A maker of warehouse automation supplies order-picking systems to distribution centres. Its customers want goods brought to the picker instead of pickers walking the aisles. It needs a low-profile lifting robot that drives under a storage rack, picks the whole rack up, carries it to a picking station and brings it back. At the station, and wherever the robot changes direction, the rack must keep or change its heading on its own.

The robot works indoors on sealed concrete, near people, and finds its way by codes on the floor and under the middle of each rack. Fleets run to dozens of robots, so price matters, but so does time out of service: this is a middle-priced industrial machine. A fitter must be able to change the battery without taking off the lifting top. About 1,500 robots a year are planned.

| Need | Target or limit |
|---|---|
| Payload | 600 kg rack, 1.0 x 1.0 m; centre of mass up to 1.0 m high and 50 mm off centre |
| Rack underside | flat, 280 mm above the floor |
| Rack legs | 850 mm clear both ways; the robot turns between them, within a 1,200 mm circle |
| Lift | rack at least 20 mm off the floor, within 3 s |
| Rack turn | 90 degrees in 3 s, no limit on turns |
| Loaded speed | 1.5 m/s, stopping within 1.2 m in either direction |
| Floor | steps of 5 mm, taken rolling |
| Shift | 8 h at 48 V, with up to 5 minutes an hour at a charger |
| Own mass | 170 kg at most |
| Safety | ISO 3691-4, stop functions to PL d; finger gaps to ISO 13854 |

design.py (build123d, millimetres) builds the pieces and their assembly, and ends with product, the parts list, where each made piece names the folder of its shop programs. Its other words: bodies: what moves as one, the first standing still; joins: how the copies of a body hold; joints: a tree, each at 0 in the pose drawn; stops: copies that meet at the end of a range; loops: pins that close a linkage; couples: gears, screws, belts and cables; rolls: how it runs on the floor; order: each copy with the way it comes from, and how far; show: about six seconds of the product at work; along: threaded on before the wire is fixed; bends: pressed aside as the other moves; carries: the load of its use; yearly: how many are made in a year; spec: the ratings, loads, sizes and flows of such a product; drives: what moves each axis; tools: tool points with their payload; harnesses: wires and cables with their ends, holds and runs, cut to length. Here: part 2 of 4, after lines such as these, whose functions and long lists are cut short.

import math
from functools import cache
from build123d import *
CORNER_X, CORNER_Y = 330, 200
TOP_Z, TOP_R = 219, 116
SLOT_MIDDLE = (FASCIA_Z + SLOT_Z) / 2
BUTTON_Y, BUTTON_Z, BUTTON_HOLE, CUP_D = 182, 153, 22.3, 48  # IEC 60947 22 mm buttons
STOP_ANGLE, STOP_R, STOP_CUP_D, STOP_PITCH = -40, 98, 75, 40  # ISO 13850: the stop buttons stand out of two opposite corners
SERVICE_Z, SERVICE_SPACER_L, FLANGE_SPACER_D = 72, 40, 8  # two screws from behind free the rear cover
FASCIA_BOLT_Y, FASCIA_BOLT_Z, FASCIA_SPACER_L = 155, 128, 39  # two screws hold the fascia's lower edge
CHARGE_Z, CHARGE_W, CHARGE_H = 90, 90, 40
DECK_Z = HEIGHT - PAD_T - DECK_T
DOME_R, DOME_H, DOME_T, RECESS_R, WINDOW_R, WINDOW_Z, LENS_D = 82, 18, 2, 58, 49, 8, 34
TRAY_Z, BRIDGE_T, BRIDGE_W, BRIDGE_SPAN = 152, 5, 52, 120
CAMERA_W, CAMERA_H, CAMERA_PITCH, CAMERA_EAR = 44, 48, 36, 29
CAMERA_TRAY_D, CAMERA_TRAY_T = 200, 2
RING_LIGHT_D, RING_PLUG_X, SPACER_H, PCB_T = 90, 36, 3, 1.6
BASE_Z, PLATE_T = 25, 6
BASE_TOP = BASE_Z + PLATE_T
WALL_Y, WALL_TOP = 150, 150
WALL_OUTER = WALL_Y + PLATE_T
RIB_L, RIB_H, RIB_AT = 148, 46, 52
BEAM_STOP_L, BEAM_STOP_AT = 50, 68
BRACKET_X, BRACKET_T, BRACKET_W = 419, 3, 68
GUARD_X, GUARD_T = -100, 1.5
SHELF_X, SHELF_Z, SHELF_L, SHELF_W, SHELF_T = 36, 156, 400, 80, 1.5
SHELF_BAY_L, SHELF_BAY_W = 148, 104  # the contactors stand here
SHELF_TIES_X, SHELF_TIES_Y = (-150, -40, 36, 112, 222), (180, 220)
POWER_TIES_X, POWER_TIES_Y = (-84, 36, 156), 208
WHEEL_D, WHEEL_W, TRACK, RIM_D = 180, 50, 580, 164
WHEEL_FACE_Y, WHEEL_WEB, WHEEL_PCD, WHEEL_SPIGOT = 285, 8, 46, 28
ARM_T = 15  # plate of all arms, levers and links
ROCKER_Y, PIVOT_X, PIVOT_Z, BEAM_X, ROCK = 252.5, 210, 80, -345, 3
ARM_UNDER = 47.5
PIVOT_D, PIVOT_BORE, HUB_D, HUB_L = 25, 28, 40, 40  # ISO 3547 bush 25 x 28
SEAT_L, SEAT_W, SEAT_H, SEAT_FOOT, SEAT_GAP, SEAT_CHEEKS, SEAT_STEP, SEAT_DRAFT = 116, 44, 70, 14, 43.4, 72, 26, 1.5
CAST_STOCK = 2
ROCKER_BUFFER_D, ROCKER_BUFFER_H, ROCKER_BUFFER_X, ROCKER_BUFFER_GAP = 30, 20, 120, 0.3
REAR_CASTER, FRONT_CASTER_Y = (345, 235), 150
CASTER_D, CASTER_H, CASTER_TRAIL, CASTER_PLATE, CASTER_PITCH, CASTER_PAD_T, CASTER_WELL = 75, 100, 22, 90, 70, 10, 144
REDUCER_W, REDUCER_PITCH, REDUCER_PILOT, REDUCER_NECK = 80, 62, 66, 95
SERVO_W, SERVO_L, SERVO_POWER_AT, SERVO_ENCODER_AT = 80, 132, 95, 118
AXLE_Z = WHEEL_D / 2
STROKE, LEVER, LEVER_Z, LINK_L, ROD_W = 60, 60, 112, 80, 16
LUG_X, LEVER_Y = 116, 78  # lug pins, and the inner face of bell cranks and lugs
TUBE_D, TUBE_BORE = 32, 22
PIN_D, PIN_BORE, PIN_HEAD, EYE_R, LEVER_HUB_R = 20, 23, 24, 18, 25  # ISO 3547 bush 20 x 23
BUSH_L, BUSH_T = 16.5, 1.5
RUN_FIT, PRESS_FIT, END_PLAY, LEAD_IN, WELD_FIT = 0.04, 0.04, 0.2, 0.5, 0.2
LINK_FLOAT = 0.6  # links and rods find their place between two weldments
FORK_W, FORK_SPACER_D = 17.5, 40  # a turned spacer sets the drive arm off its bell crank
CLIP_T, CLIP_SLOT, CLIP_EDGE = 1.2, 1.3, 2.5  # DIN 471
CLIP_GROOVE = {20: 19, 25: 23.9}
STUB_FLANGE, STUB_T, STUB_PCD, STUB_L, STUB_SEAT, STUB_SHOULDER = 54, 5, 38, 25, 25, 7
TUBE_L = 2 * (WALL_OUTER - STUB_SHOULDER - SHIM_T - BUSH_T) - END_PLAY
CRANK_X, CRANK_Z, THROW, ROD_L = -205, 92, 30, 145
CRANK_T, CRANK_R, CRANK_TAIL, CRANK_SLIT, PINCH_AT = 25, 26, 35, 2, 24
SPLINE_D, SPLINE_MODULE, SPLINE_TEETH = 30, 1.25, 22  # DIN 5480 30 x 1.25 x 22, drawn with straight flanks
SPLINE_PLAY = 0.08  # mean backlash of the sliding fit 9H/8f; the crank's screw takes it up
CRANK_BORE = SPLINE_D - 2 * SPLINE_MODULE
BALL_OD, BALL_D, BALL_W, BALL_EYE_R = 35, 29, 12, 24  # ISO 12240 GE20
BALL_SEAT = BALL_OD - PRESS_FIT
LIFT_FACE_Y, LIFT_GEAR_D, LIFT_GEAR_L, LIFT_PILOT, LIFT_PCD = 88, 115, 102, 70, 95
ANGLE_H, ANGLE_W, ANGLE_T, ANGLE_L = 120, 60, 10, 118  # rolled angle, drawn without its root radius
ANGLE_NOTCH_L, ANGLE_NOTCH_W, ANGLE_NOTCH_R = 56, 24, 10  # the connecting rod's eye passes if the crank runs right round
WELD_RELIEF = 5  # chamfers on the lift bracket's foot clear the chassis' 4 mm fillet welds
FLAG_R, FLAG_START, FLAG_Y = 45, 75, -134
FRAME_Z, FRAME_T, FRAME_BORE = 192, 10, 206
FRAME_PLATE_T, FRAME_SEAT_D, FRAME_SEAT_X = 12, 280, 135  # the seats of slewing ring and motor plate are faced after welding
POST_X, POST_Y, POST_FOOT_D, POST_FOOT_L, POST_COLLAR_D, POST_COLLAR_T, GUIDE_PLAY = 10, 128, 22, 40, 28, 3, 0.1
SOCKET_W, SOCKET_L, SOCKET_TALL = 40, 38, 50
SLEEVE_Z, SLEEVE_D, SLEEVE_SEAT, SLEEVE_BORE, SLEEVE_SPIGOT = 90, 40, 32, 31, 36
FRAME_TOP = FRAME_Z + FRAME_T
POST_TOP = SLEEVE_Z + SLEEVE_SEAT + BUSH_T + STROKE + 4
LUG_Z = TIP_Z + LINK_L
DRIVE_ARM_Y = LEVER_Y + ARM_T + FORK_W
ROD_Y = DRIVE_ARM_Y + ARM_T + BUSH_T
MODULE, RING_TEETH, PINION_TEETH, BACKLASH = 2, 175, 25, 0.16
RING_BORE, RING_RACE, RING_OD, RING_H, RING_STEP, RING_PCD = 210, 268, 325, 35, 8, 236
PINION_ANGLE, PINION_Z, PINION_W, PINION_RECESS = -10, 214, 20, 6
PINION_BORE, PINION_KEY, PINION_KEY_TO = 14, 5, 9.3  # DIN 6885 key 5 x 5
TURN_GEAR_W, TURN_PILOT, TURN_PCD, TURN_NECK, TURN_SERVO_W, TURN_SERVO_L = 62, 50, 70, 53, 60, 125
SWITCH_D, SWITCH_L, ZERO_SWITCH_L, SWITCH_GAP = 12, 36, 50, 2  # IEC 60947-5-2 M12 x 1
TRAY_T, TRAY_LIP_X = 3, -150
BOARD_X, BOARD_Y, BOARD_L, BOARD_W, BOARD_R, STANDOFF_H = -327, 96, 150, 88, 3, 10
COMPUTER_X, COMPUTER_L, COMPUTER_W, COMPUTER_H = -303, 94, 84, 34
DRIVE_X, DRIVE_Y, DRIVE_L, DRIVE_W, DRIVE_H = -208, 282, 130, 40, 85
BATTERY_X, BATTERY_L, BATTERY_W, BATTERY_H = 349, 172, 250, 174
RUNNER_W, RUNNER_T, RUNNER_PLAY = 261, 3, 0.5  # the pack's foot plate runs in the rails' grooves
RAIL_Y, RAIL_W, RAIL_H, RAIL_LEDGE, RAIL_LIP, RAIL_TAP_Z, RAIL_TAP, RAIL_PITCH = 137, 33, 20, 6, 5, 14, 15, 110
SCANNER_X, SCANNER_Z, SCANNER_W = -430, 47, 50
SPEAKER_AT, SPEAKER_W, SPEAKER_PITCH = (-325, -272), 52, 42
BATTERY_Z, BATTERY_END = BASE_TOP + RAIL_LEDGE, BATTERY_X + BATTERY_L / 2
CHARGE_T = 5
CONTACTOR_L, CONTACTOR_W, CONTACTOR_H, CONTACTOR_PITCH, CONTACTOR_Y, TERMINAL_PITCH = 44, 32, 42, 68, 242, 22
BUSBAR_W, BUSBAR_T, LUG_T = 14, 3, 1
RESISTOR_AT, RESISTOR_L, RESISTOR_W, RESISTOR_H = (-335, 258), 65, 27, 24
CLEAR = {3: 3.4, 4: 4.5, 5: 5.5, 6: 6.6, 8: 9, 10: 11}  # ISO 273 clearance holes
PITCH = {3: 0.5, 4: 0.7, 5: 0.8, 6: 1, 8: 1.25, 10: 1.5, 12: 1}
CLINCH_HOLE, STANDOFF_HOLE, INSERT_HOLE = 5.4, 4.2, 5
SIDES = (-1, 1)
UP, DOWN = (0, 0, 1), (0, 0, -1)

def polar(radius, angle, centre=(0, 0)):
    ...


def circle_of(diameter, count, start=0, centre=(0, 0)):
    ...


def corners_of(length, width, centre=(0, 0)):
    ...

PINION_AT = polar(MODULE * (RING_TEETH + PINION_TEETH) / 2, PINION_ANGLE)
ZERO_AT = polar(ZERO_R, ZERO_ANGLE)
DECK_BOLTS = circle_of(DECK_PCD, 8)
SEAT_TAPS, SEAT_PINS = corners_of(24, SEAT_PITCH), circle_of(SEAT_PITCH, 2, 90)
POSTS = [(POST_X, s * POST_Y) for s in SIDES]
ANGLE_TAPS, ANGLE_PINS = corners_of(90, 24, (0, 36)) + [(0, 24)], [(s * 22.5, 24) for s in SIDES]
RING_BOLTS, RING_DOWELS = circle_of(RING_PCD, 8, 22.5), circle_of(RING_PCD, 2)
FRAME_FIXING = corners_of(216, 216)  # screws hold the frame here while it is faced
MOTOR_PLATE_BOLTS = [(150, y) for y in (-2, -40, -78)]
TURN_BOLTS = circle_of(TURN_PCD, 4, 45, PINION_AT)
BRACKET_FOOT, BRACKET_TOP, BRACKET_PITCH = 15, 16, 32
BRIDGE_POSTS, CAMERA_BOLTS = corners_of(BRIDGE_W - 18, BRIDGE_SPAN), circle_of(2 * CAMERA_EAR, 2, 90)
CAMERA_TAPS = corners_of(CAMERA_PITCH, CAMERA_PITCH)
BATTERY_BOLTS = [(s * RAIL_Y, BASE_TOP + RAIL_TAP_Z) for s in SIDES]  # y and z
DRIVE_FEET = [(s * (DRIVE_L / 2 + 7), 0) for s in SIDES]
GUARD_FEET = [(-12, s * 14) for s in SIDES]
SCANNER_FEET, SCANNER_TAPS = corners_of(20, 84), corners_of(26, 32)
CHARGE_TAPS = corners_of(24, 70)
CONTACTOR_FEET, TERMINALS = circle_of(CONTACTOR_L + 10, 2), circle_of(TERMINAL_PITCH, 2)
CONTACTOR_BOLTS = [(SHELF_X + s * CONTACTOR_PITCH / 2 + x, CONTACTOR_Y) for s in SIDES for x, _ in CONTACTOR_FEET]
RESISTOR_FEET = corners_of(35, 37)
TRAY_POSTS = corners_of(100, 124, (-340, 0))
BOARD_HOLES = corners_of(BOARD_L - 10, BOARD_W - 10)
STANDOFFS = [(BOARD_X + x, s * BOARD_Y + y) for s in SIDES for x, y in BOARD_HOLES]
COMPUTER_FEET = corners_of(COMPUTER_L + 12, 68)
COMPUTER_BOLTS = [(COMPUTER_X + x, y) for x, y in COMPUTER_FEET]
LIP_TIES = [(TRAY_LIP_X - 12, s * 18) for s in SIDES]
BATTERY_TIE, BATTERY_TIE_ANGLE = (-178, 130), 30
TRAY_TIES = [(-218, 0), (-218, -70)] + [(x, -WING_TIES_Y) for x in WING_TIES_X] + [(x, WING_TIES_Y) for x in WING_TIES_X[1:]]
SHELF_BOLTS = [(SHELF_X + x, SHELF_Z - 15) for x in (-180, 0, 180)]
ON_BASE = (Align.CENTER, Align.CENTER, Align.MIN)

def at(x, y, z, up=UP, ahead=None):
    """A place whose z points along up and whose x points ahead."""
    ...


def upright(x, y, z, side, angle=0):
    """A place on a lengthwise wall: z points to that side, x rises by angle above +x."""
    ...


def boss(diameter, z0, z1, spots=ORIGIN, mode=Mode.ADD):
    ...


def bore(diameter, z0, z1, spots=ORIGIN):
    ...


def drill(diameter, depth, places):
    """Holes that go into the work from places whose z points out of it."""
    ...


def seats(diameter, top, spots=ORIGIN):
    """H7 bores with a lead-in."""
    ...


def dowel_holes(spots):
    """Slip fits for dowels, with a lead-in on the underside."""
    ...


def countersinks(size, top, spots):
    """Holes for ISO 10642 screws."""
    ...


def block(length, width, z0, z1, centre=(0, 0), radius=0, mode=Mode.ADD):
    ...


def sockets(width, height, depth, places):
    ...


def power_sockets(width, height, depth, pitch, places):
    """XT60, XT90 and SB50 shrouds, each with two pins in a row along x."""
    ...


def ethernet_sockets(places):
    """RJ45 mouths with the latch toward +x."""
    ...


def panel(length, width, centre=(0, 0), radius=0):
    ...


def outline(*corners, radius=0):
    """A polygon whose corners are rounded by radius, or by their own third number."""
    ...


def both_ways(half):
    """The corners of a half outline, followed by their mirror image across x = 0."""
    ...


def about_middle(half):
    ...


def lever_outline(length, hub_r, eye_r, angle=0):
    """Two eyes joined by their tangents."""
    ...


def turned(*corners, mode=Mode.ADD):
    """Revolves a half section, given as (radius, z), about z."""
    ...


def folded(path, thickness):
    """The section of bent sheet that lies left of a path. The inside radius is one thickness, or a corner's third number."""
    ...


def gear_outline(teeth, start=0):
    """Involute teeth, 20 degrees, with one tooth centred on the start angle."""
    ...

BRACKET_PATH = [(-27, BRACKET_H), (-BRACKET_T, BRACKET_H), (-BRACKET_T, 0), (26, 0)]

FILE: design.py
def make_cover_bracket():
    with BuildPart() as bracket:
        extrude(folded(BRACKET_PATH, BRACKET_T), BRACKET_W / 2, both=True)
        bore(CLEAR[4], 0, BRACKET_T, [(BRACKET_FOOT, s * BRACKET_PITCH / 2) for s in SIDES])
        bore(CLINCH_HOLE, 0, TOP_Z, [(-BRACKET_TOP, 0)])
        drill(BUTTON_HOLE, BRACKET_T, [at(0, 0, BUTTON_Z - BASE_TOP, (1, 0, 0))])
        nuts = [(0, SERVICE_Z)] + [spot for s in SIDES for spot in ((s * BRACKET_PITCH / 2, SLOT_MIDDLE), (0, BUTTON_Z + s * STOP_PITCH / 2), (s * (BUTTON_Y - FASCIA_BOLT_Y), FASCIA_BOLT_Z))]
        drill(CLINCH_HOLE, BRACKET_T, [at(0, y, z - BASE_TOP, (1, 0, 0)) for y, z in nuts])
    return bracket.part


# The stop bracket lies on a cover bracket and reaches round the corner: x runs toward the corner, z out of the end face
STOP_EYE = polar(STOP_R - BRACKET_T, 90 + STOP_ANGLE, (CORNER_Y - BUTTON_Y, CORNER_X - BRACKET_X))
STOP_PATH = [(-14, 0), (STOP_EYE[0] - STOP_EYE[1] / math.tan(math.radians(STOP_ANGLE)), 0), polar(22, STOP_ANGLE, STOP_EYE)]
STOP_FEET = circle_of(STOP_PITCH, 2, 90)


def make_stop_bracket():
    with BuildPart() as bracket:
        extrude(folded(STOP_PATH, BRACKET_T), STOP_PITCH / 2 + 8, both=True)
        bore(CLEAR[4], 0, BRACKET_T, STOP_FEET)
        run, rise = polar(1, STOP_ANGLE - 90)
        drill(BUTTON_HOLE, BRACKET_T, [at(STOP_EYE[0], 0, STOP_EYE[1], (run, 0, rise), (0, 1, 0))])
    return bracket.part


CUP_H, CUP_T, STOP_CUP_H = 37, 2, 28


def cup_section(diameter, height):
    return folded([(BUTTON_HOLE / 2, 0), (diameter / 2, 0), (diameter / 2 + CUP_T, height + 1)], CUP_T)


def make_button_cup():
    with BuildPart() as cup:
        revolve(cup_section(CUP_D, CUP_H), Axis.Z)
        split(bisect_by=Plane.XY.offset(CUP_H), keep=Keep.BOTTOM)
    return cup.part


def make_stop_button_cup():
    with BuildPart() as cup:
        revolve(cup_section(STOP_CUP_D, STOP_CUP_H), Axis.Z)
        with Locations(at(0, 0, -STOP_R, (1, 0, 0), DOWN)):  # the rim follows the inside of the corner
            Cylinder(STOP_R + STOP_CUP_H, 2 * STOP_CUP_D, mode=Mode.INTERSECT)
    return cup.part


GUARD_PATH = [(-22, 0), (0, 0), (0, 110), (55, 163), (150, 163)]


def make_wheel_guard():
    with BuildPart() as guard:
        extrude(folded(GUARD_PATH, GUARD_T), WHEEL_W / 2 + 2, both=True)
        bore(CLEAR[4], 0, GUARD_T, GUARD_FEET)
    return guard.part


SHELF_PATH = [(SHELF_BAY_W, 0), (0, 0), (0, -22)]


def tie_slots(spots, z0, z1, angle=0):
    """Pairs of slots that leave a bridge for a cable tie."""
    slots = [Pos(x, y, z0) * Rot(0, 0, angle) * panel(3.2, 8, (side * 5, 0), 1).face() for x, y in spots for side in SIDES]
    extrude(slots, z1 - z0, mode=Mode.SUBTRACT)


def on_shelf(spots):
    return [(y - WALL_OUTER, x - SHELF_X) for x, y in spots]


def make_cable_shelf():
    with BuildPart() as shelf:
        extrude(folded(SHELF_PATH, SHELF_T), SHELF_L / 2, both=True)
        for side in SIDES:
            block(16, 88, -30, 1, (0, side * 116), mode=Mode.SUBTRACT)  # the flange clears the stub shafts
            block(SHELF_W, SHELF_L, -SHELF_T, 0, (1.5 * SHELF_W, side * (SHELF_BAY_L + SHELF_L) / 2), 5, Mode.SUBTRACT)
        inner, outer = (on_shelf([(x, y) for x in SHELF_TIES_X]) for y in SHELF_TIES_Y)
        tie_slots(inner + on_shelf([(x, POWER_TIES_Y) for x in POWER_TIES_X]), -SHELF_T, 0)
        tie_slots([outer[0], outer[-1]], -SHELF_T, 0, 90)  # for leads that turn out to the drives
        bore(CLINCH_HOLE, -SHELF_T, 0, on_shelf(CONTACTOR_BOLTS))
        drill(CLEAR[4], SHELF_T, [at(0, x - SHELF_X, z - SHELF_Z, (-1, 0, 0)) for x, z in SHELF_BOLTS])
    return shelf.part


# Running gear

def seat_casting():
    """The pivot seat as cast: parted at x = 0, with stock on its foot and cheeks."""
    outer, inner = SEAT_CHEEKS / 2 + CAST_STOCK, SEAT_GAP / 2 - CAST_STOCK
    section = Plane.YZ * outline(*both_ways([
        (SEAT_L / 2, -CAST_STOCK - 0.5, 2), (SEAT_L / 2, SEAT_FOOT, 3), (outer, SEAT_FOOT, 5), (outer, SEAT_H, 2), (inner, SEAT_H, 2), (inner, SEAT_FOOT - 1, 5)]))
    with BuildPart() as casting:
        extrude(section, SEAT_W / 2, taper=SEAT_DRAFT)
        mirror(about=Plane.YZ)
    return casting.part


def make_pivot_seat():
    with BuildPart() as seat:
        add(seat_casting())
        split(bisect_by=Plane.XY)
        block(2 * SEAT_W, SEAT_GAP, SEAT_STEP, SEAT_H + 1, mode=Mode.SUBTRACT)
        for side in SIDES:
            block(2 * SEAT_W, 10, SEAT_STEP, SEAT_H + 1, (0, side * (SEAT_CHEEKS / 2 + 5)), mode=Mode.SUBTRACT)
        with Locations(upright(0, SEAT_CHEEKS / 2, PIVOT_Z - BASE_TOP, 1)):
            CounterSinkHole(PIVOT_D / 2, PIVOT_D / 2 + LEAD_IN, counter_sink_angle=90)
        bore(8, 0, SEAT_STEP, SEAT_TAPS)
        dowel_holes(SEAT_PINS)
    return seat.part


def pin_section(diameter, head, pressed, grip):
    """Half section of a headed pin: head below z = 0, a press seat, an f7 journal, and a circlip groove beyond the grip."""
    run, tight, slot = (diameter - RUN_FIT) / 2, (diameter + PRESS_FIT) / 2, grip + END_PLAY
    end, floor = slot + CLIP_SLOT + CLIP_EDGE, CLIP_GROOVE[diameter] / 2
    seat = [(tight, 0), (tight, pressed - 1), (run, pressed)] if pressed else [(run, 0)]
    return [(0, -3), (head / 2, -3), (head / 2, 0), *seat, (run, slot), (floor, slot), (floor, slot + CLIP_SLOT), (run, slot + CLIP_SLOT),
            (run, end - LEAD_IN), (run - LEAD_IN, end), (0, end)]


LINK_GRIP, DRIVE_GRIP = ARM_T + BUSH_L + LINK_FLOAT, ROD_Y + ARM_T + LINK_FLOAT - LEVER_Y
PIVOT_PIN = pin_section(PIVOT_D, 30, 0, SEAT_CHEEKS)
LINK_PIN = pin_section(PIN_D, PIN_HEAD, ARM_T, LINK_GRIP)
DRIVE_PIN = pin_section(PIN_D, PIN_HEAD, ARM_T, DRIVE_GRIP)


def round_piece(section):
    with BuildPart() as piece:
        turned(*section)
    return piece.part


def make_pivot_pin():
    return round_piece(PIVOT_PIN)


def make_pivot_hub():
    with BuildPart() as hub:
        Cylinder(HUB_D / 2, HUB_L)
        Hole(PIVOT_BORE / 2)
        chamfer(hub.edges().filter_by(GeomType.CIRCLE).group_by(SortBy.RADIUS)[0], LEAD_IN)
    return hub.part


PAD_TOP = CASTER_H + CASTER_PAD_T
REDUCER_BOLTS = corners_of(REDUCER_PITCH, REDUCER_PITCH, (0, AXLE_Z))


def make_rocker_arm():
    heel, top, pad = -REDUCER_W / 2 - 2, AXLE_Z + REDUCER_W / 2 + 1, REAR_CASTER[0] - CASTER_PLATE / 2
    buffer_seat = [(ROCKER_BUFFER_X + x, z, 10) for x, z in both_ways([(-28, ARM_UNDER), (-20, BASE_TOP + ROCKER_BUFFER_H + ROCKER_BUFFER_GAP)])]
    with BuildPart() as arm:
        extrude(outline(
            (heel, ARM_UNDER, 10), *buffer_seat, (PIVOT_X + RIB_AT + 10, ARM_UNDER, 5), (pad - 15, CASTER_H, 10), (pad, CASTER_H), (pad, PAD_TOP), (pad + 70, PAD_TOP),
            (pad + 70, PAD_TOP + 10, 4), (pad - 30, PAD_TOP + 22, 40), (PIVOT_X, PIVOT_Z + 32, 60), (80, PIVOT_Z + 32, 30), (45, top, 20), (heel, top, 10)), ARM_T)
        seats(REDUCER_PILOT, ARM_T, [(0, AXLE_Z)])
        bore(CLEAR[8], 0, ARM_T, REDUCER_BOLTS)
        bore(HUB_D + WELD_FIT, 0, ARM_T, [(PIVOT_X, PIVOT_Z)])
    return arm.part


def make_cross_beam():
    pad = FRONT_CASTER_Y - CASTER_PLATE / 2
    with BuildPart() as beam:
        extrude(outline(*both_ways([
            (BEAM_STOP_AT + 10, ARM_UNDER, 5), (pad - 10, CASTER_H, 8), (pad, CASTER_H), (pad, PAD_TOP), (pad + 70, PAD_TOP), (pad + 70, PAD_TOP + 8, 4),
            (pad - 15, PAD_TOP + 20, 30), (30, PIVOT_Z + 32, 30)])), ARM_T)
        bore(HUB_D + WELD_FIT, 0, ARM_T, [(0, PIVOT_Z)])
    return beam.part


CASTER_BOLTS = corners_of(CASTER_PITCH, CASTER_PITCH)


def make_caster_pad():
    with BuildPart() as pad:
        block(CASTER_PLATE, CASTER_PLATE, 0, CASTER_PAD_T, radius=10)
        bore(8, 0, CASTER_PAD_T, CASTER_BOLTS)
    return pad.part


RIM_FROM = TRACK / 2 - WHEEL_W / 2 - WHEEL_FACE_Y
RIM_TO = RIM_FROM + WHEEL_W
WHEEL_BOLTS = circle_of(WHEEL_PCD, 6, 30)
WHEEL_BOSS_D = 66


def hub_casting():
    """The wheel hub as cast: parted in the middle of its web, with stock on rim and boss."""
    rim, low, high, middle, boss_r = RIM_D / 2, RIM_FROM - CAST_STOCK, RIM_TO + CAST_STOCK, WHEEL_WEB / 2, WHEEL_BOSS_D / 2
    return round_piece([
        (0, -CAST_STOCK), (boss_r - 2, -CAST_STOCK), (boss_r + 1, 1), (rim - 5, 1, 4), (rim - 4, low), (rim + CAST_STOCK, low), (rim + CAST_STOCK + 0.6, middle),
        (rim + CAST_STOCK, high), (rim - 4, high), (rim - 5, WHEEL_WEB - 1, 4), (boss_r + 1, WHEEL_WEB - 1), (boss_r - 2, WHEEL_WEB + CAST_STOCK), (0, WHEEL_WEB + CAST_STOCK)])


def make_wheel_hub():
    with BuildPart() as hub:
        add(hub_casting())
        boss(RIM_D, RIM_FROM, RIM_TO, mode=Mode.INTERSECT)
        bore(WHEEL_BOSS_D + 10, RIM_FROM, 0)
        bore(WHEEL_BOSS_D + 10, WHEEL_WEB, RIM_TO)
        with Locations(at(0, 0, 0, DOWN)):
            CounterSinkHole(WHEEL_SPIGOT / 2, WHEEL_SPIGOT / 2 + LEAD_IN, counter_sink_angle=90)
        bore(CLEAR[8], 0, WHEEL_WEB, WHEEL_BOLTS)
    return hub.part


def make_tyre():
    return round_piece([(RIM_D / 2, RIM_FROM), (WHEEL_D / 2, RIM_FROM, 3), (WHEEL_D / 2, RIM_TO, 3), (RIM_D / 2, RIM_TO)])


# Lift

BUSH_SEAT_L = 24


def make_lever_tube():
    with BuildPart() as tube:
        Cylinder(TUBE_D / 2, TUBE_L)
        Hole(TUBE_BORE / 2)
        with Locations(at(0, 0, TUBE_L / 2), at(0, 0, -TUBE_L / 2, DOWN)):
            CounterSinkHole(PIN_BORE / 2, PIN_BORE / 2 + LEAD_IN, BUSH_SEAT_L, 90)
    return tube.part


def make_bell_crank():
    with BuildPart() as crank:
        for angle in (0, 90):
            extrude(lever_outline(LEVER, LEVER_HUB_R, EYE_R, angle), ARM_T)
        fillet(crank.edges().filter_by(Axis.Z).sort_by_distance((LEVER_HUB_R, LEVER_HUB_R, 0))[0], 10)
        bore(TUBE_D + WELD_FIT, 0, ARM_T)
        seats(PIN_D, ARM_T, [(LEVER, 0), (0, LEVER)])
    return crank.part


def make_drive_arm():
    with BuildPart() as arm:
        extrude(lever_outline(LEVER, LEVER_HUB_R, EYE_R), ARM_T)
        bore(TUBE_D + WELD_FIT, 0, ARM_T)
        seats(PIN_D, ARM_T, [(LEVER, 0)])
    return arm.part


def make_fork_spacer():
    return sleeve(FORK_SPACER_D, TUBE_D + WELD_FIT, 0, FORK_W)


def make_lift_flag():
    with BuildPart() as flag:
        extrude(lever_outline(FLAG_R, LEVER_HUB_R - 2, 8), PLATE_T)
        bore(TUBE_D + WELD_FIT, 0, PLATE_T)
    return flag.part


def rod(length, first_eye=EYE_R, first_bore=PIN_BORE, drop=0):
    """Two bored eyes on a narrow shank, which may run below them."""
    with BuildPart() as link:
        with BuildSketch() as face:
            Circle(first_eye)
            with Locations((length, 0)):
                Circle(EYE_R)
            with Locations((length / 2, -drop)):
                Rectangle(length, ROD_W)
            fillet([v for v in face.vertices() if abs(v.Y) > 0.1], 15)
        extrude(amount=ARM_T)
        for x, diameter in ((0, first_bore), (length, PIN_BORE)):
            with Locations(at(x, 0, ARM_T), at(x, 0, 0, DOWN)):
                CounterSinkHole(diameter / 2, diameter / 2 + LEAD_IN, counter_sink_angle=90)
    return link.part


def make_lift_link():
    return rod(LINK_L)


def make_tie_rod():
    return rod(2 * LUG_X, drop=7)  # it passes under the rear link


def make_connecting_rod():
    return rod(ROD_L, BALL_EYE_R, BALL_SEAT)


def make_link_pin():
    return round_piece(LINK_PIN)


def make_drive_pin():
    return round_piece(DRIVE_PIN)


# The stub's spigot passes through the wall; its shoulder takes the lever's thrust through the shims
STUB_SPIGOT_R, STUB_R = (STUB_SEAT - RUN_FIT) / 2, (PIN_D - RUN_FIT) / 2
STUB_SECTION = [(0, STUB_T), (STUB_FLANGE / 2, STUB_T), (STUB_FLANGE / 2, 0), (STUB_SPIGOT_R, 0), (STUB_SPIGOT_R, LEAD_IN - STUB_SHOULDER), (STUB_SPIGOT_R - LEAD_IN, -STUB_SHOULDER),
                (STUB_R, -STUB_SHOULDER), (STUB_R, 1 - STUB_L), (STUB_R - 1, -STUB_L), (0, -STUB_L)]
STUB_BOLTS = circle_of(STUB_PCD, 4, 45)


def make_stub_shaft():
    with BuildPart() as stub:
        turned(*STUB_SECTION)
        countersinks(5, STUB_T, STUB_BOLTS)
    return stub.part


def spline_corners(tip_d, play=0):
    """The spline's teeth, with flanks of 30 degrees, as the corners of a polygon."""
    mean, root, tip = (SPLINE_D - SPLINE_MODULE) / 2, SPLINE_D / 2 - 1.1 * SPLINE_MODULE, tip_d / 2
    half = {r: math.degrees((math.pi * mean / SPLINE_TEETH / 2 + (mean - r) * math.tan(math.radians(30)) - play / 2) / r) for r in (root, tip)}
    return [polar(r, k * 360 / SPLINE_TEETH + s * half[r]) for k in range(SPLINE_TEETH) for r, s in ((root, -1), (tip, -1), (tip, 1), (root, 1))]


def crank_outline():
    with BuildSketch() as face:
        add(lever_outline(THROW, CRANK_R, EYE_R))
        add(outline(*about_middle([(0, CRANK_R), (-CRANK_TAIL, CRANK_R, 2)])))
    return face.sketch


PINCH_SEAT = upright(-PINCH_AT, CRANK_R, CRANK_T / 2, 1)


def make_crank():
    """Its slit hub is drawn tight on the spline by an M10 screw."""
    with BuildPart() as crank:
        extrude(crank_outline(), CRANK_T)
        seats(CRANK_BORE, CRANK_T)
        extrude(outline(*spline_corners(SPLINE_D)), CRANK_T, mode=Mode.SUBTRACT)
        bore(PIN_HEAD + 1, ARM_T, CRANK_T, [(THROW, 0)])
        seats(PIN_D, ARM_T, [(THROW, 0)])
        drill(10, 2 * CRANK_R, [PINCH_SEAT])
        drill(CLEAR[10], CRANK_R, [PINCH_SEAT])
        block(CRANK_TAIL, CRANK_SLIT, 0, CRANK_T, (-CRANK_TAIL / 2, 0), mode=Mode.SUBTRACT)
    return crank.part


LIFT_BOLTS = circle_of(LIFT_PCD, 6, 0, (0, CRANK_Z - BASE_TOP))
ANGLE_CORNER = [(-ANGLE_L / 2, ANGLE_W - WELD_RELIEF), (WELD_RELIEF - ANGLE_L / 2, ANGLE_W)]  # cut off for the weld between the two walls

def make_lift_bracket():
    with BuildPart() as bracket:
        extrude(Plane.YZ * outline((0, 0), (ANGLE_W, 0), (ANGLE_W, ANGLE_T), (ANGLE_T, ANGLE_T), (ANGLE_T, ANGLE_H), (0, ANGLE_H)), ANGLE_L / 2, both=True)
        sole = bracket.edges().group_by(Axis.Z)[0]
        chamfer([sole.sort_by(Axis.X)[0], sole.sort_by(Axis.Y)[-1]], WELD_RELIEF)
        extrude(outline(*ANGLE_CORNER, (-ANGLE_L / 2, ANGLE_W)), ANGLE_T, dir=UP, mode=Mode.SUBTRACT)
        with Locations(upright(0, 0, CRANK_Z - BASE_TOP, -1)):
            CounterSinkHole(LIFT_PILOT / 2, LIFT_PILOT / 2 + LEAD_IN, counter_sink_angle=90)
        with Locations(*[upright(x, ANGLE_T, z, -1) for x, z in LIFT_BOLTS]):
            Cone(2.24 * 8 / 2, CLEAR[8] / 2, (2.24 * 8 - CLEAR[8]) / 2, align=ON_BASE, mode=Mode.SUBTRACT)
            Cylinder(CLEAR[8] / 2, ANGLE_T, align=ON_BASE, mode=Mode.SUBTRACT)
        bore(8, 0, ANGLE_T, ANGLE_TAPS)
        dowel_holes(ANGLE_PINS)
        block(ANGLE_NOTCH_L, 2 * ANGLE_NOTCH_W, 0, ANGLE_T, (0, ANGLE_W), ANGLE_NOTCH_R, Mode.SUBTRACT)
    return bracket.part


def make_lift_frame():
    with BuildPart() as frame:
        extrude(outline(*about_middle([(-LUG_X - 34, 104), (POST_X - 35, POST_Y + 29), (POST_X + 35, POST_Y + 29), (162, 104)]), radius=15), FRAME_PLATE_T)
        bore(FRAME_BORE, 0, FRAME_PLATE_T)
        bore(SLEEVE_SPIGOT + WELD_FIT, 0, FRAME_PLATE_T, POSTS)
        bore(CLEAR[6], 0, FRAME_PLATE_T, FRAME_FIXING)
        bore(FRAME_SEAT_D, FRAME_T, FRAME_PLATE_T)
        block(80, 2 * WALL_Y, FRAME_T, FRAME_PLATE_T, (FRAME_SEAT_X + 40, 0), mode=Mode.SUBTRACT)
        bore(8, 0, FRAME_T, RING_BOLTS)
        seats(8, FRAME_T, RING_DOWELS)
        bore(6, 0, FRAME_T, MOTOR_PLATE_BOLTS)
    return frame.part


def make_frame_lug():
    with BuildPart() as lug:
        extrude(outline(*both_ways([(26, FRAME_Z - LUG_Z), (EYE_R - 1, -EYE_R, 15)])), ARM_T)
        seats(PIN_D, ARM_T)
    return lug.part


SLEEVE_L = FRAME_Z - SLEEVE_Z
SLEEVE_TOP = SLEEVE_L + FRAME_T / 2


def make_guide_sleeve():
    return round_piece([
        (PIN_BORE / 2 + LEAD_IN, 0), (SLEEVE_D / 2, 0), (SLEEVE_D / 2, SLEEVE_L), (SLEEVE_SPIGOT / 2, SLEEVE_L), (SLEEVE_SPIGOT / 2, SLEEVE_TOP - LEAD_IN),
        (SLEEVE_SPIGOT / 2 - LEAD_IN, SLEEVE_TOP), (SLEEVE_BORE / 2, SLEEVE_TOP), (SLEEVE_BORE / 2, SLEEVE_SEAT), (PIN_BORE / 2 + LEAD_IN, SLEEVE_SEAT),
        (PIN_BORE / 2, SLEEVE_SEAT - LEAD_IN), (PIN_BORE / 2, LEAD_IN)])


# The guide post stands with its collar on z = 0; its foot is pressed into the socket behind a tapered lead
POST_L, POST_R, POST_TIGHT = POST_TOP - BASE_TOP - SOCKET_TALL, (PIN_D - GUIDE_PLAY) / 2, (POST_FOOT_D + PRESS_FIT) / 2
POST_FOOT = [(POST_TIGHT - LEAD_IN, -POST_FOOT_L), (POST_TIGHT, 3 - POST_FOOT_L), (POST_TIGHT, 0)]
POST_JOURNAL = [(POST_R - 1, POST_L), (POST_R, POST_L - 2), (POST_R, POST_COLLAR_T + 1), (POST_R + 1, POST_COLLAR_T)]


def make_guide_post():
    return round_piece([(0, -POST_FOOT_L), *POST_FOOT, (POST_COLLAR_D / 2, 0), (POST_COLLAR_D / 2, POST_COLLAR_T), *reversed(POST_JOURNAL), (0, POST_L)])


# Deck drive

def make_motor_plate():
    with BuildPart() as plate:
        extrude(outline((138, 10), (238, 10), (238, -136), (190, -136), (138, -90), radius=10), PLATE_T)
        seats(TURN_PILOT, PLATE_T, [PINION_AT])
        bore(CLEAR[6], 0, PLATE_T, TURN_BOLTS)
        countersinks(6, PLATE_T, MOTOR_PLATE_BOLTS)
        bore(SWITCH_D, 0, PLATE_T, [ZERO_AT])
    return plate.part


PINION_RECESS_D = 22
PINION_GUARD_H = DECK_Z - FRAME_TOP - PLATE_T - 8  # the zero target passes over it, a finger doesn't
PINION_GUARD_PATH = [(-28, -35), (35, -35), (35, 35), (-16, 35)]  # both legs end 4 to 5 from the ring's teeth


def make_pinion_guard():
    with BuildPart() as guard:
        extrude(folded(PINION_GUARD_PATH, BRACKET_T), PINION_GUARD_H / 2, both=True)
    return guard.part


def make_pinion():
    with BuildPart() as pinion:
        extrude(gear_outline(PINION_TEETH), PINION_W, dir=UP)
        bore(PINION_RECESS_D, PINION_W - PINION_RECESS, PINION_W)
        with Locations(at(0, 0, 0, DOWN)):
            CounterSinkHole(PINION_BORE / 2, PINION_BORE / 2 + LEAD_IN, counter_sink_angle=90)
        block(PINION_KEY_TO, PINION_KEY, 0, PINION_W, (PINION_KEY_TO / 2, 0), mode=Mode.SUBTRACT)
    return pinion.part


# Carriers of sensors and electrics

def hat_path(span, height, foot):
    return [(-span / 2 - foot, 0), (-span / 2, 0), (-span / 2, height), (span / 2, height), (span / 2, 0), (span / 2 + foot, 0)]


SCANNER_PATH = hat_path(60, SCANNER_Z - BASE_TOP - GUARD_T, 20)


def make_camera_bridge():
    with BuildPart() as bridge:
        block(BRIDGE_W, BRIDGE_SPAN + 18, 0, BRIDGE_T, radius=9)
        bore(CLEAR[5], 0, BRIDGE_T, BRIDGE_POSTS)
        bore(CLEAR[4], 0, BRIDGE_T, CAMERA_BOLTS)
    return bridge.part


def make_scanner_bracket():
    with BuildPart() as bracket:
        extrude(folded(SCANNER_PATH, GUARD_T), 19, both=True)
        bore(CLEAR[4], 0, SCANNER_Z, [(y, x) for x, y in SCANNER_FEET])
        bore(CLEAR[3], 0, SCANNER_Z, [(y, x) for x, y in SCANNER_TAPS])
    return bracket.part


def make_charge_bracket():
    """It lies on the battery's rear face, under the two screws that hold the pack."""
    end, low, side = RAIL_Y + 9, BATTERY_Z - 1, CHARGE_W / 2 + 2
    with BuildPart() as bracket:
        extrude(outline(*both_ways([(end, low, 4), (end, low + 18, 4), (side, low + 26, 15), (side, CHARGE_Z + CHARGE_H / 2 + 2, 6)])), CHARGE_T)
        bore(CLEAR[6], 0, CHARGE_T, BATTERY_BOLTS)
        countersinks(4, CHARGE_T, CHARGE_BOLTS)
    return bracket.part


CHARGE_BOLTS = [(y, CHARGE_Z + z) for z, y in CHARGE_TAPS]
# The rail's section, about its screws: a ledge that carries the pack over the bumper channel, and a lip over its foot plate
RAIL_L, RAIL_HALF, RAIL_GROOVE = BATTERY_L - 2 * RUNNER_T, RAIL_Y - RUNNER_W / 2 - RUNNER_PLAY, RAIL_LEDGE + RUNNER_T + RUNNER_PLAY
RAIL_SECTION = [(RAIL_HALF - RAIL_W, 0), (RAIL_HALF, 0), (RAIL_HALF, RAIL_H), (-RAIL_HALF - RAIL_LIP, RAIL_H), (-RAIL_HALF - RAIL_LIP, RAIL_GROOVE), (-RAIL_HALF, RAIL_GROOVE),
                (-RAIL_HALF, RAIL_LEDGE), (RAIL_HALF - RAIL_W, RAIL_LEDGE)]


def make_battery_rail():
    ends = [at(e * RAIL_L / 2, 0, RAIL_TAP_Z, (e, 0, 0)) for e in SIDES]
    with BuildPart() as rail:
        extrude(Plane.YZ * outline(*RAIL_SECTION), RAIL_L / 2, both=True)
        bore(CLEAR[5], 0, RAIL_H, circle_of(RAIL_PITCH, 2))
        drill(6, RAIL_TAP, ends)
        drill(6 - PITCH[6], RAIL_TAP + 3 * PITCH[6], ends)
    return rail.part


def make_electronics_tray():
    with BuildPart() as tray:
        nose = about_middle([(-405, 142), (-405, 40), (-372, 40)])
        wings = [(-236, 217), (-314, 217), (-314, 142), *nose, (-342, -142), (-342, -217), (-236, -217)]
        lip = [(-236, -84), (TRAY_LIP_X, -84), (TRAY_LIP_X, WALL_Y - 5), (-236, WALL_Y - 5)]  # guards the lift crank
        extrude(outline(*wings, *lip, radius=5), TRAY_T)
        bore(CLEAR[5], 0, TRAY_T, TRAY_POSTS)
        bore(STANDOFF_HOLE, 0, TRAY_T, STANDOFFS)
        bore(CLINCH_HOLE, 0, TRAY_T, COMPUTER_BOLTS)
        tie_slots(TRAY_TIES, 0, TRAY_T)
        tie_slots(LIP_TIES, 0, TRAY_T, 90)
        tie_slots([BATTERY_TIE], 0, TRAY_T, 90 + BATTERY_TIE_ANGLE)
    return tray.part


TRAY_POST_AF, TRAY_POST_L, TRAY_POST_TAP, STUD_L = 12, TRAY_Z - BASE_TOP, 15, 16


def make_tray_post():
    ends = [at(0, 0, TRAY_POST_L), at(0, 0, 0, DOWN)]
    with BuildPart() as post:
        hexagon(TRAY_POST_AF, 0, TRAY_POST_L)
        drill(5, TRAY_POST_TAP, ends)
        drill(5 - PITCH[5], TRAY_POST_TAP + 3 * PITCH[5], ends)
    return post.part


def make_busbar():
    span = CONTACTOR_PITCH - TERMINAL_PITCH
    with BuildPart() as bar:
        block(span + BUSBAR_W, BUSBAR_W, 0, BUSBAR_T, radius=3)
        bore(CLEAR[5], 0, BUSBAR_T, circle_of(span, 2))
    return bar.part


def bare_board(plug_pegs):
    with BuildPart() as board:
        block(BOARD_L, BOARD_W, 0, PCB_T, radius=BOARD_R)
        bore(3.2, 0, PCB_T, BOARD_HOLES)
        bore(3, 0, PCB_T, plug_pegs)
    return board.part


PEG_X, PEG_Y = BOARD_L / 2 - 4.6, BOARD_W / 2 - 4.6  # the pegs of Micro-Fit sockets that lie flush with an edge


def make_power_board():
    return bare_board([(-9.35, PEG_Y), (-4.65, PEG_Y), (PEG_X, 26.85), (PEG_X, 22.15)])


def make_safety_board():
    return bare_board([(-57.35, PEG_Y), (-52.65, PEG_Y), (-PEG_X, -9), (12.65, -PEG_Y), (17.35, -PEG_Y), (34.15, -PEG_Y), (53.85, -PEG_Y)])


def make_ring_light():
    with BuildPart() as board:
        boss(RING_LIGHT_D, 0, PCB_T)
        bore(LENS_D + 2, 0, PCB_T)
        bore(3.2, 0, PCB_T, CAMERA_TAPS)
    return board.part


# Bought drives and bearings

SOCKET_H = 11


def servo_body(width, length):
    """A braked servo along z: flange at z = 0, eight-sided stator, brake and encoder cap."""
    block(width, width, 0, 10, radius=6)
    extrude(outline(*both_ways(about_middle([(width / 2 - 12, width / 2), (width / 2, width / 2 - 12)])), radius=2), length - 26)
    block(width - 4, width - 4, length - 26, length, radius=16)


def make_servo():
    """750 W; its two sockets face +x."""
    with BuildPart() as servo:
        servo_body(SERVO_W, SERVO_L)
        for z, width, height, depth in ((SERVO_POWER_AT, 18.8, 13.4, 11), (SERVO_ENCODER_AT, 7.3, 7.3, 6)):
            block(SOCKET_H + 4, width + 4, z - height / 2 - 2, z + height / 2 + 2, (SERVO_W / 2 + SOCKET_H / 2 - 2, 0))
            sockets(height, width, depth, [at(SERVO_W / 2 + SOCKET_H, 0, z, (1, 0, 0))])
    return servo.part


def make_wheel_reducer():
    """Right-angle reducer: mounting face at z = 0, output along +z, motor toward -x."""
    with BuildPart() as case:
        block(REDUCER_W, REDUCER_W, -REDUCER_W, 0, radius=6)
        turned((0, 0), ((REDUCER_PILOT - RUN_FIT) / 2, 0), ((REDUCER_PILOT - RUN_FIT) / 2, 25), (REDUCER_PILOT / 2 - 1, 26), (0, 26))
        with Locations(at(-REDUCER_NECK, 0, -REDUCER_W / 2, (1, 0, 0))):
            Cylinder(36, REDUCER_NECK - 30, align=ON_BASE)
            Box(SERVO_W, SERVO_W, 16, align=ON_BASE)
        bore(40.1, -30, 26)
        bore(8, -16, 0, corners_of(REDUCER_PITCH, REDUCER_PITCH))
    return case.part


FLANGE_FACE = WHEEL_FACE_Y - ROCKER_Y + ARM_T / 2


def make_wheel_flange():
    with BuildPart() as flange:
        spigot = (WHEEL_SPIGOT - RUN_FIT) / 2
        turned((0, -29.9), (20, -29.9), (20, 26.2), (31, 26.2), (31, FLANGE_FACE), (spigot, FLANGE_FACE), (spigot, FLANGE_FACE + 6), (spigot - 1, FLANGE_FACE + 7), (0, FLANGE_FACE + 7))
        bore(8, FLANGE_FACE - 13.5, FLANGE_FACE, WHEEL_BOLTS)
    return flange.part


def make_lift_reducer():
    with BuildPart() as case:
        outer, pilot = LIFT_GEAR_D / 2, (LIFT_PILOT - RUN_FIT) / 2
        turned((0, 6), (pilot - 1, 6), (pilot, 5), (pilot, 0), (outer, 0, 1), (outer, -62, 3), (45, -62), (45, 14 - LIFT_GEAR_L), (0, 14 - LIFT_GEAR_L))
        block(SERVO_W, SERVO_W, -LIFT_GEAR_L, 14 - LIFT_GEAR_L, radius=6)
        bore(35.1, -30, 6)
        bore(8, -16, 0, circle_of(LIFT_PCD, 6))
    return case.part


CRANK_FROM = DRIVE_ARM_Y + ARM_T - CRANK_T - LIFT_FACE_Y


def make_lift_shaft():
    with BuildPart() as shaft:
        end, r = CRANK_FROM + CRANK_T - 0.5, SPLINE_D / 2 - 0.1 * SPLINE_MODULE
        extrude(outline(*spline_corners(2 * r, SPLINE_PLAY)), end)
        turned((0, 0), (r + 1, 0), (r + 1, end - 2), (r - 1, end), (0, end), mode=Mode.INTERSECT)
        boss(35, -29.9, CRANK_FROM)
    return shaft.part


def make_deck_reducer():
    """Hypoid reducer: mounting face at z = 0, motor toward +y."""
    with BuildPart() as case:
        pilot = (TURN_PILOT - RUN_FIT) / 2
        block(TURN_GEAR_W, TURN_GEAR_W, -TURN_GEAR_W, 0, radius=5)
        turned((0, 0), (pilot, 0), (pilot, 4), (pilot - 1, 5), (0, 5))
        with Locations(upright(0, TURN_NECK, -TURN_GEAR_W / 2, -1)):
            Cylinder(26, TURN_NECK - 25, align=ON_BASE)
            Box(TURN_SERVO_W, TURN_SERVO_W, 10, align=ON_BASE)
        bore(20.1, -25, 5)
        bore(6, -14, 0, circle_of(TURN_PCD, 4, 45))
    return case.part


def make_deck_servo():
    with BuildPart() as servo:
        servo_body(TURN_SERVO_W, TURN_SERVO_L)
        block(8, 36, TURN_SERVO_L - 22, TURN_SERVO_L - 4, (TURN_SERVO_W / 2, 0), 2)  # its two leads leave here
    return servo.part


DECK_SHAFT_END = PINION_Z + PINION_W - PINION_RECESS - 0.5 - FRAME_TOP


def make_deck_shaft():
    with BuildPart() as shaft:
        shoulder, r = PINION_Z - FRAME_TOP, (PINION_BORE - 0.02) / 2
        turned((0, -24.9), (10, -24.9), (10, shoulder), (r, shoulder), (r, DECK_SHAFT_END - LEAD_IN), (r - LEAD_IN, DECK_SHAFT_END), (0, DECK_SHAFT_END))
        block(5, PINION_KEY - 0.02, shoulder + 0.5, DECK_SHAFT_END - 1, (PINION_KEY_TO - 0.3 - 2.5, 0))
        bore(6, DECK_SHAFT_END - 14, DECK_SHAFT_END)
    return shaft.part


RING_T = RING_H - RING_STEP
RING_BOLT_SEAT = RING_T - 11


def make_slewing_inner_ring():
    with BuildPart() as ring:
        race = RING_RACE / 2
        turned((RING_BORE / 2, 0), (race, 0), (race, RING_H / 2 - 4), (race + 4, RING_H / 2), (race, RING_H / 2 + 4), (race, RING_T), (RING_BORE / 2, RING_T, 1))
        bore(CLEAR[8], 0, RING_T, RING_BOLTS)
        bore(14.5, RING_BOLT_SEAT, RING_T, RING_BOLTS)
        bore(8.02, 0, 12, RING_DOWELS)
    return ring.part


def make_slewing_gear_ring():
    with BuildPart() as ring:
        race = RING_RACE / 2 + 0.1
        extrude(Pos(0, 0, PINION_Z + 1 - FRAME_TOP) * gear_outline(RING_TEETH, PINION_ANGLE), PINION_W - 2, dir=UP)
        bore(RING_OD - 10, 0, RING_H)
        turned((race, RING_STEP), (RING_OD / 2, RING_STEP), (RING_OD / 2, RING_H), (race, RING_H), (race, RING_H / 2 + 4), (race + 4, RING_H / 2), (race, RING_H / 2 - 4))
        bore(8, RING_H - 20, RING_H, DECK_BOLTS)
    return ring.part


CASTER_WHEEL_W, CASTER_WEB, CASTER_TOP_T = 20, 14, 5


def make_caster_plate():
    with BuildPart() as plate:
        block(CASTER_PLATE, CASTER_PLATE, CASTER_H - CASTER_TOP_T, CASTER_H, radius=10)
        boss(66, CASTER_H - 12, CASTER_H - CASTER_TOP_T)
        bore(30.1, CASTER_H - 12, CASTER_H - 2)
        bore(CLEAR[8], 0, CASTER_H, CASTER_BOLTS)
    return plate.part


def make_caster_fork():
    with BuildPart() as fork:
        crown, axle = CASTER_H - 21, CASTER_D / 2
        turned((0, crown), (33, crown, 3), (33, CASTER_H - 12.1), (15, CASTER_H - 12.1), (15, CASTER_H - 2.1), (0, CASTER_H - 2.1))
        extrude(Plane.XZ * outline((-24, crown), (CASTER_TRAIL - 10, axle - 14, 10), (CASTER_TRAIL + 15, axle - 14, 10), (28, crown)), CASTER_WEB / 2, both=True)
        with Locations(upright(CASTER_TRAIL, 0, axle, 1)):
            Cylinder(6, CASTER_WEB + 2 * CASTER_WHEEL_W)
    return fork.part


def make_caster_wheel():
    half = CASTER_WHEEL_W / 2
    return round_piece(about_middle([(6.05, half), (14, half), (16, half - 3), (26, half - 3), (28, half), (CASTER_D / 2, half, 3)]))


def buffer(diameter, height, stud):
    return round_piece([(0, -PLATE_T), (stud / 2, -PLATE_T), (stud / 2, 0), (diameter / 2, 0), (diameter / 2, height, 2), (0, height)])


def flanged_bush(bore_d, outside):
    # a wrapped bush is sold over size; it is drawn as it sits pressed in its H7 bore
    under = BUSH_T - BUSH_L
    return round_piece([(bore_d / 2, under), (outside / 2 - 0.3, under), (outside / 2, under + 0.6), (outside / 2, 0), (bore_d / 2 + 5, 0), (bore_d / 2 + 5, BUSH_T), (bore_d / 2, BUSH_T, 0.8)])


def make_pivot_bush():
    return flanged_bush(PIVOT_D, PIVOT_BORE)


def make_lift_bush():
    return flanged_bush(PIN_D, PIN_BORE)


def make_spherical_bearing_ball():
    with BuildPart() as ball:
        Sphere(BALL_D / 2)
        Cylinder(BALL_D, 16, mode=Mode.INTERSECT)
        Hole(PIN_D / 2)
    return ball.part


def make_spherical_bearing_race():
    with BuildPart() as race:
        Cylinder(BALL_OD / 2, BALL_W)
        Sphere(BALL_D / 2 + 0.05, mode=Mode.SUBTRACT)
    return race.part


# Bought electrics

BATTERY_SOCKET_X, BATTERY_SOCKET_Z, BATTERY_CHARGE_Y, BATTERY_AUX_X, BATTERY_WAKE_X, BATTERY_POCKET = -44, 134, 85, -73, -9, 22


def make_battery():
    """A slide-in pack: a foot plate for the rails, two ears for the screws, a handle to draw it out and one to carry it."""
    rear = BATTERY_L / 2
    with BuildPart() as battery:
        block(BATTERY_L, BATTERY_W, 0, BATTERY_H, radius=6)
        chamfer(battery.edges().group_by(Axis.Z)[-1], 2)
        extrude(outline(*about_middle([(6 - rear, BATTERY_W / 2), (26 - rear, RUNNER_W / 2), (rear, RUNNER_W / 2)])), RUNNER_T, dir=UP)
        block(RUNNER_T, 2 * RAIL_Y + 16, 0, 2 * (RAIL_TAP_Z - RAIL_LEDGE), (rear - RUNNER_T / 2, 0))
        drill(CLEAR[6], RUNNER_T, [at(rear, y, z - BATTERY_Z, (1, 0, 0)) for y, z in BATTERY_BOLTS])
        block(56, 120, BATTERY_H - BATTERY_POCKET, BATTERY_H, radius=10, mode=Mode.SUBTRACT)
        block(14, 124, BATTERY_H - 6, BATTERY_H)
        sockets(60, 96, BATTERY_POCKET + 6, [at(rear, 0, BATTERY_SOCKET_Z - 16, (1, 0, 0))])
        block(6, 100, BATTERY_SOCKET_Z - 23, BATTERY_SOCKET_Z - 9, (rear - 3, 0))
        sockets(56, 56, BATTERY_POCKET, [at(rear, BATTERY_CHARGE_Y, BATTERY_SOCKET_Z - 6, (1, 0, 0))])
        power_sockets(35.9, 16.4, 15, 16, [upright(BATTERY_SOCKET_X, BATTERY_W / 2, BATTERY_SOCKET_Z, 1)])
        power_sockets(21.4, 10.4, 10, 11, [at(rear - BATTERY_POCKET, BATTERY_CHARGE_Y, BATTERY_SOCKET_Z, (1, 0, 0), (0, 1, 0))])
        sockets(4.3, 7.3, 6, [upright(BATTERY_AUX_X, BATTERY_W / 2, BATTERY_SOCKET_Z, 1)])
        sockets(7.3, 7.3, 6, [upright(BATTERY_SOCKET_X, -BATTERY_W / 2, BATTERY_SOCKET_Z, -1), upright(BATTERY_WAKE_X, BATTERY_W / 2, BATTERY_SOCKET_Z, 1)])
    return battery.part


# Sockets on a drive's top: place along it, width, length, depth
DRIVE_SOCKETS = {"control": (-55, 7.3, 13.3, 6), "supply": (-36, 10.4, 21.4, 10), "wheel encoder": (-5, 7.3, 7.3, 6), "wheel motor": (18, 13.4, 18.8, 11),
                 "second encoder": (37, 7.3, 7.3, 6), "second motor": (54, 13.4, 18.8, 11)}
CHOPPER_Z = 60  # the braking resistor's socket, in the front end


def make_servo_drive():
    with BuildPart() as drive:
        block(DRIVE_L, DRIVE_W, 0, DRIVE_H, radius=2)
        block(DRIVE_L + 28, DRIVE_W, 0, 3, radius=4)
        bore(CLEAR[4], 0, 3, DRIVE_FEET)
        sockets(5, DRIVE_H - 20, 4, [upright(x, s * DRIVE_W / 2, DRIVE_H / 2, s) for x in range(-50, 60, 10) for s in SIDES])  # cooling ribs
        for x, *size in DRIVE_SOCKETS.values():
            sockets(*size, [at(x, 0, DRIVE_H)])
        x, width, length, depth = DRIVE_SOCKETS["supply"]
        power_sockets(length, width, depth, 11, [at(x, 0, DRIVE_H, UP, (0, 1, 0))])
        power_sockets(15.9, 8.6, 8, 7.2, [at(-DRIVE_L / 2, 0, CHOPPER_Z, (-1, 0, 0), (0, 1, 0))])
    return drive.part


COIL_SOCKET_Z = 20


def make_contactor():
    with BuildPart() as contactor:
        block(CONTACTOR_L, CONTACTOR_W, 0, CONTACTOR_H - 2, radius=4)
        block(CONTACTOR_L + 20, CONTACTOR_W - 12, 0, 3, radius=5)
        boss(12, CONTACTOR_H - 2, CONTACTOR_H, TERMINALS)
        block(2, CONTACTOR_W - 4, CONTACTOR_H - 2, CONTACTOR_H + 9)  # barrier between the terminals
        bore(5, CONTACTOR_H - 11, CONTACTOR_H, TERMINALS)
        bore(CLEAR[4], 0, 3, CONTACTOR_FEET)
        sockets(7.3, 7.3, 6, [at(CONTACTOR_L / 2, 0, COIL_SOCKET_Z, (1, 0, 0))])
    return contactor.part


def make_braking_resistor():
    with BuildPart() as resistor:
        block(RESISTOR_L, RESISTOR_W, 0, RESISTOR_H)
        block(RESISTOR_L, RESISTOR_W + 20, 0, 3)
        sockets(RESISTOR_L, 2, 3, [at(0, y, RESISTOR_H) for y in range(-10, 15, 5)])  # cooling ribs
        bore(CLEAR[4], 0, 3, RESISTOR_FEET)
    return resistor.part


PORT_Z, PORT_Y = 22, 21


def make_computer():
    with BuildPart() as computer:
        block(COMPUTER_L, COMPUTER_W, 0, COMPUTER_H, radius=3)
        block(COMPUTER_L + 24, COMPUTER_W, 0, 3, radius=4)
        bore(CLEAR[4], 0, 3, COMPUTER_FEET)
        sockets(COMPUTER_L, 4, 3, [at(0, y, COMPUTER_H) for y in range(-32, 40, 8)])  # cooling ribs
        ethernet_sockets([at(e * COMPUTER_L / 2, s * PORT_Y, PORT_Z, (e, 0, 0)) for e, s in ((1, 1), (1, -1), (-1, 1))])
        sockets(7.3, 13.3, 6, [at(-COMPUTER_L / 2, -PORT_Y, PORT_Z, (-1, 0, 0))])
        with Locations(at(-COMPUTER_L / 2, 0, PORT_Z, (-1, 0, 0))):
            Cone(4.5, 3.5, 80, align=ON_BASE)  # Wi-Fi aerial
    return computer.part


CAMERA_PORT_Z = 14


def make_camera():
    with BuildPart() as camera:
        block(CAMERA_W, CAMERA_W, 0, CAMERA_H, radius=3)
        block(24, 2 * CAMERA_EAR + 12, 0, 3, radius=4)
        lens = CAMERA_H + CAMERA_TRAY_T + WINDOW_Z + DOME_T + 0.5
        turned((0, CAMERA_H), (LENS_D / 2, CAMERA_H), (LENS_D / 2, lens, 0.8), (LENS_D / 2 - 2, lens), (7, lens - 3), (0, lens - 2))
        bore(CLEAR[4], 0, 3, CAMERA_BOLTS)
        bore(3, CAMERA_H - 10, CAMERA_H, CAMERA_TAPS)
        ethernet_sockets([at(-CAMERA_W / 2, 0, CAMERA_PORT_Z, (-1, 0, 0))])
        sockets(4.9, 6.2, 4.5, [at(CAMERA_W / 2, 0, CAMERA_PORT_Z, (1, 0, 0))])
    return camera.part


SCANNER_BASE_H, SCANNER_LEAD = 38, 21


def make_scanner():
    with BuildPart() as scanner:
        block(SCANNER_W, SCANNER_W, 0, SCANNER_BASE_H, radius=3)
        turned((0, SCANNER_BASE_H), (23, SCANNER_BASE_H), (20, 64), (21, 64), (21, 70, 2), (0, 70))
        bore(3, 0, 7, SCANNER_TAPS)
    return scanner.part


CHARGE_D = 21


def make_charge_port():
    with BuildPart() as port:
        block(CHARGE_H, CHARGE_W, 0, CHARGE_D, radius=5)
        for side in SIDES:
            block(24, 28, CHARGE_D - 6, CHARGE_D - 2, (0, side * 22), 3, Mode.SUBTRACT)
            block(20, 24, CHARGE_D - 2, CHARGE_D, (0, side * 22), 2, Mode.SUBTRACT)
        bore(4, 0, 10, CHARGE_TAPS)
    return port.part


def make_charge_contact():
    with BuildPart() as contact:
        block(24, 28, 0, 4, radius=3)
    return contact.part


def make_speaker():
    with BuildPart() as speaker:
        block(SPEAKER_W, SPEAKER_W, 0, 2, radius=5)
        turned((0, 2), (23, 2), (15, 20), (20, 20), (20, 34), (0, 34))
        Cone(21, 7, 12, align=ON_BASE, mode=Mode.SUBTRACT)
        block(14, 10, 10, 12, (0, -21))  # its lead leaves here
        bore(CLEAR[3], 0, 2, corners_of(SPEAKER_PITCH, SPEAKER_PITCH))
    return speaker.part


def switch_body(length):
    return round_piece([(0, 0), (SWITCH_D / 2 - 0.6, 0), (SWITCH_D / 2, -0.6), (SWITCH_D / 2, 3 - length), (3, -length), (0, -length)])


def make_proximity_switch():
    return switch_body(SWITCH_L)


def make_zero_switch():
    return switch_body(ZERO_SWITCH_L)


BUTTON_PANEL = CUP_T + BRACKET_T
STOP_DEPTH, PUSH_DEPTH = 47, 37


def make_stop_button_body():
    return round_piece([(0, -13), (11, -13), (11, 0), (14.75, 0), (14.75, 11, 1.2), (9.1, 11), (9.1, 5), (0, 5)])


def make_stop_button_head():
    return round_piece([(0, 10.2), (9, 10.2), (9, 20), (15, 20, 1.5), (15, 39, 9.5), (0, 39)])


def make_stop_button_nut():
    with BuildPart() as nut:
        boss(29, -8, -2)
        bore(2.9, -8, -2, circle_of(29, 12))
        bore(22, -8, -2)
    return nut.part


def make_stop_button_contacts():
    with BuildPart() as contacts:
        block(29.5, 29.5, -19, -13, radius=2)
        for side in SIDES:
            block(9.7, 38, -STOP_DEPTH, -19, (side * 5, 0))
    return contacts.part


def make_push_button():
    return round_piece([(0, -PUSH_DEPTH), (10, -PUSH_DEPTH, 2), (10, -16), (11, -16), (11, 0), (12.5, 0), (12.5, 1.4), (11.7, 2.2), (8.5, 2.2), (8.5, 2.5), (0, 2.5)])


# Fasteners

def hexagon(across_flats, z0, z1, mode=Mode.ADD):
    extrude(Pos(0, 0, z0) * outline(*circle_of(across_flats / math.cos(math.radians(30)), 6)), z1 - z0, mode=mode)


def nut(size, across_flats, height):
    with BuildPart() as piece:
        hexagon(across_flats, 0, height)
        bore(size, 0, height)
    return piece.part


def sleeve(outside, inside, z0, z1):
    return round_piece([(inside / 2, z0), (outside / 2, z0), (outside / 2, z1), (inside / 2, z1)])


@cache
def screw(name):
    """An ISO 4762, 7380 or 10642 socket screw, such as "ISO4762 M8x25"."""
    standard, (size, length) = name.split()[0], map(int, name.split("M")[1].split("x"))
    r, key = size / 2, {3: 2, 4: 2.5, 5: 3, 6: 4, 8: 5, 10: 6}[size]
    with BuildPart() as piece:
        if standard == "ISO4762":
            rim, top, key = {3: 2.75, 4: 3.5, 5: 4.25, 6: 5, 8: 6.5, 10: 8}[size], size, {3: 2.5, 4: 3, 5: 4, 6: 5, 8: 6, 10: 8}[size]
            head = [(r, 0), (rim, 0), (rim, 0.9 * top), (rim - 0.1 * top, top)]
        elif standard == "ISO7380":
            rim, top = {3: 2.85, 4: 3.8, 5: 4.75, 6: 5.25, 8: 7}[size], 0.55 * size
            head = [(r, 0), (rim, 0), (rim, 0.15 * top), (0.8 * rim, 0.6 * top), (0.45 * rim, top)]
        else:
            top, head = 0, [(r, -0.62 * size), (1.12 * size, 0)]
        turned((0, -length), (0.8 * r, -length), (r, 0.2 * r - length), *head, (0, top))
        hexagon(key, top - 0.4 * size, top, Mode.SUBTRACT)
    return piece.part
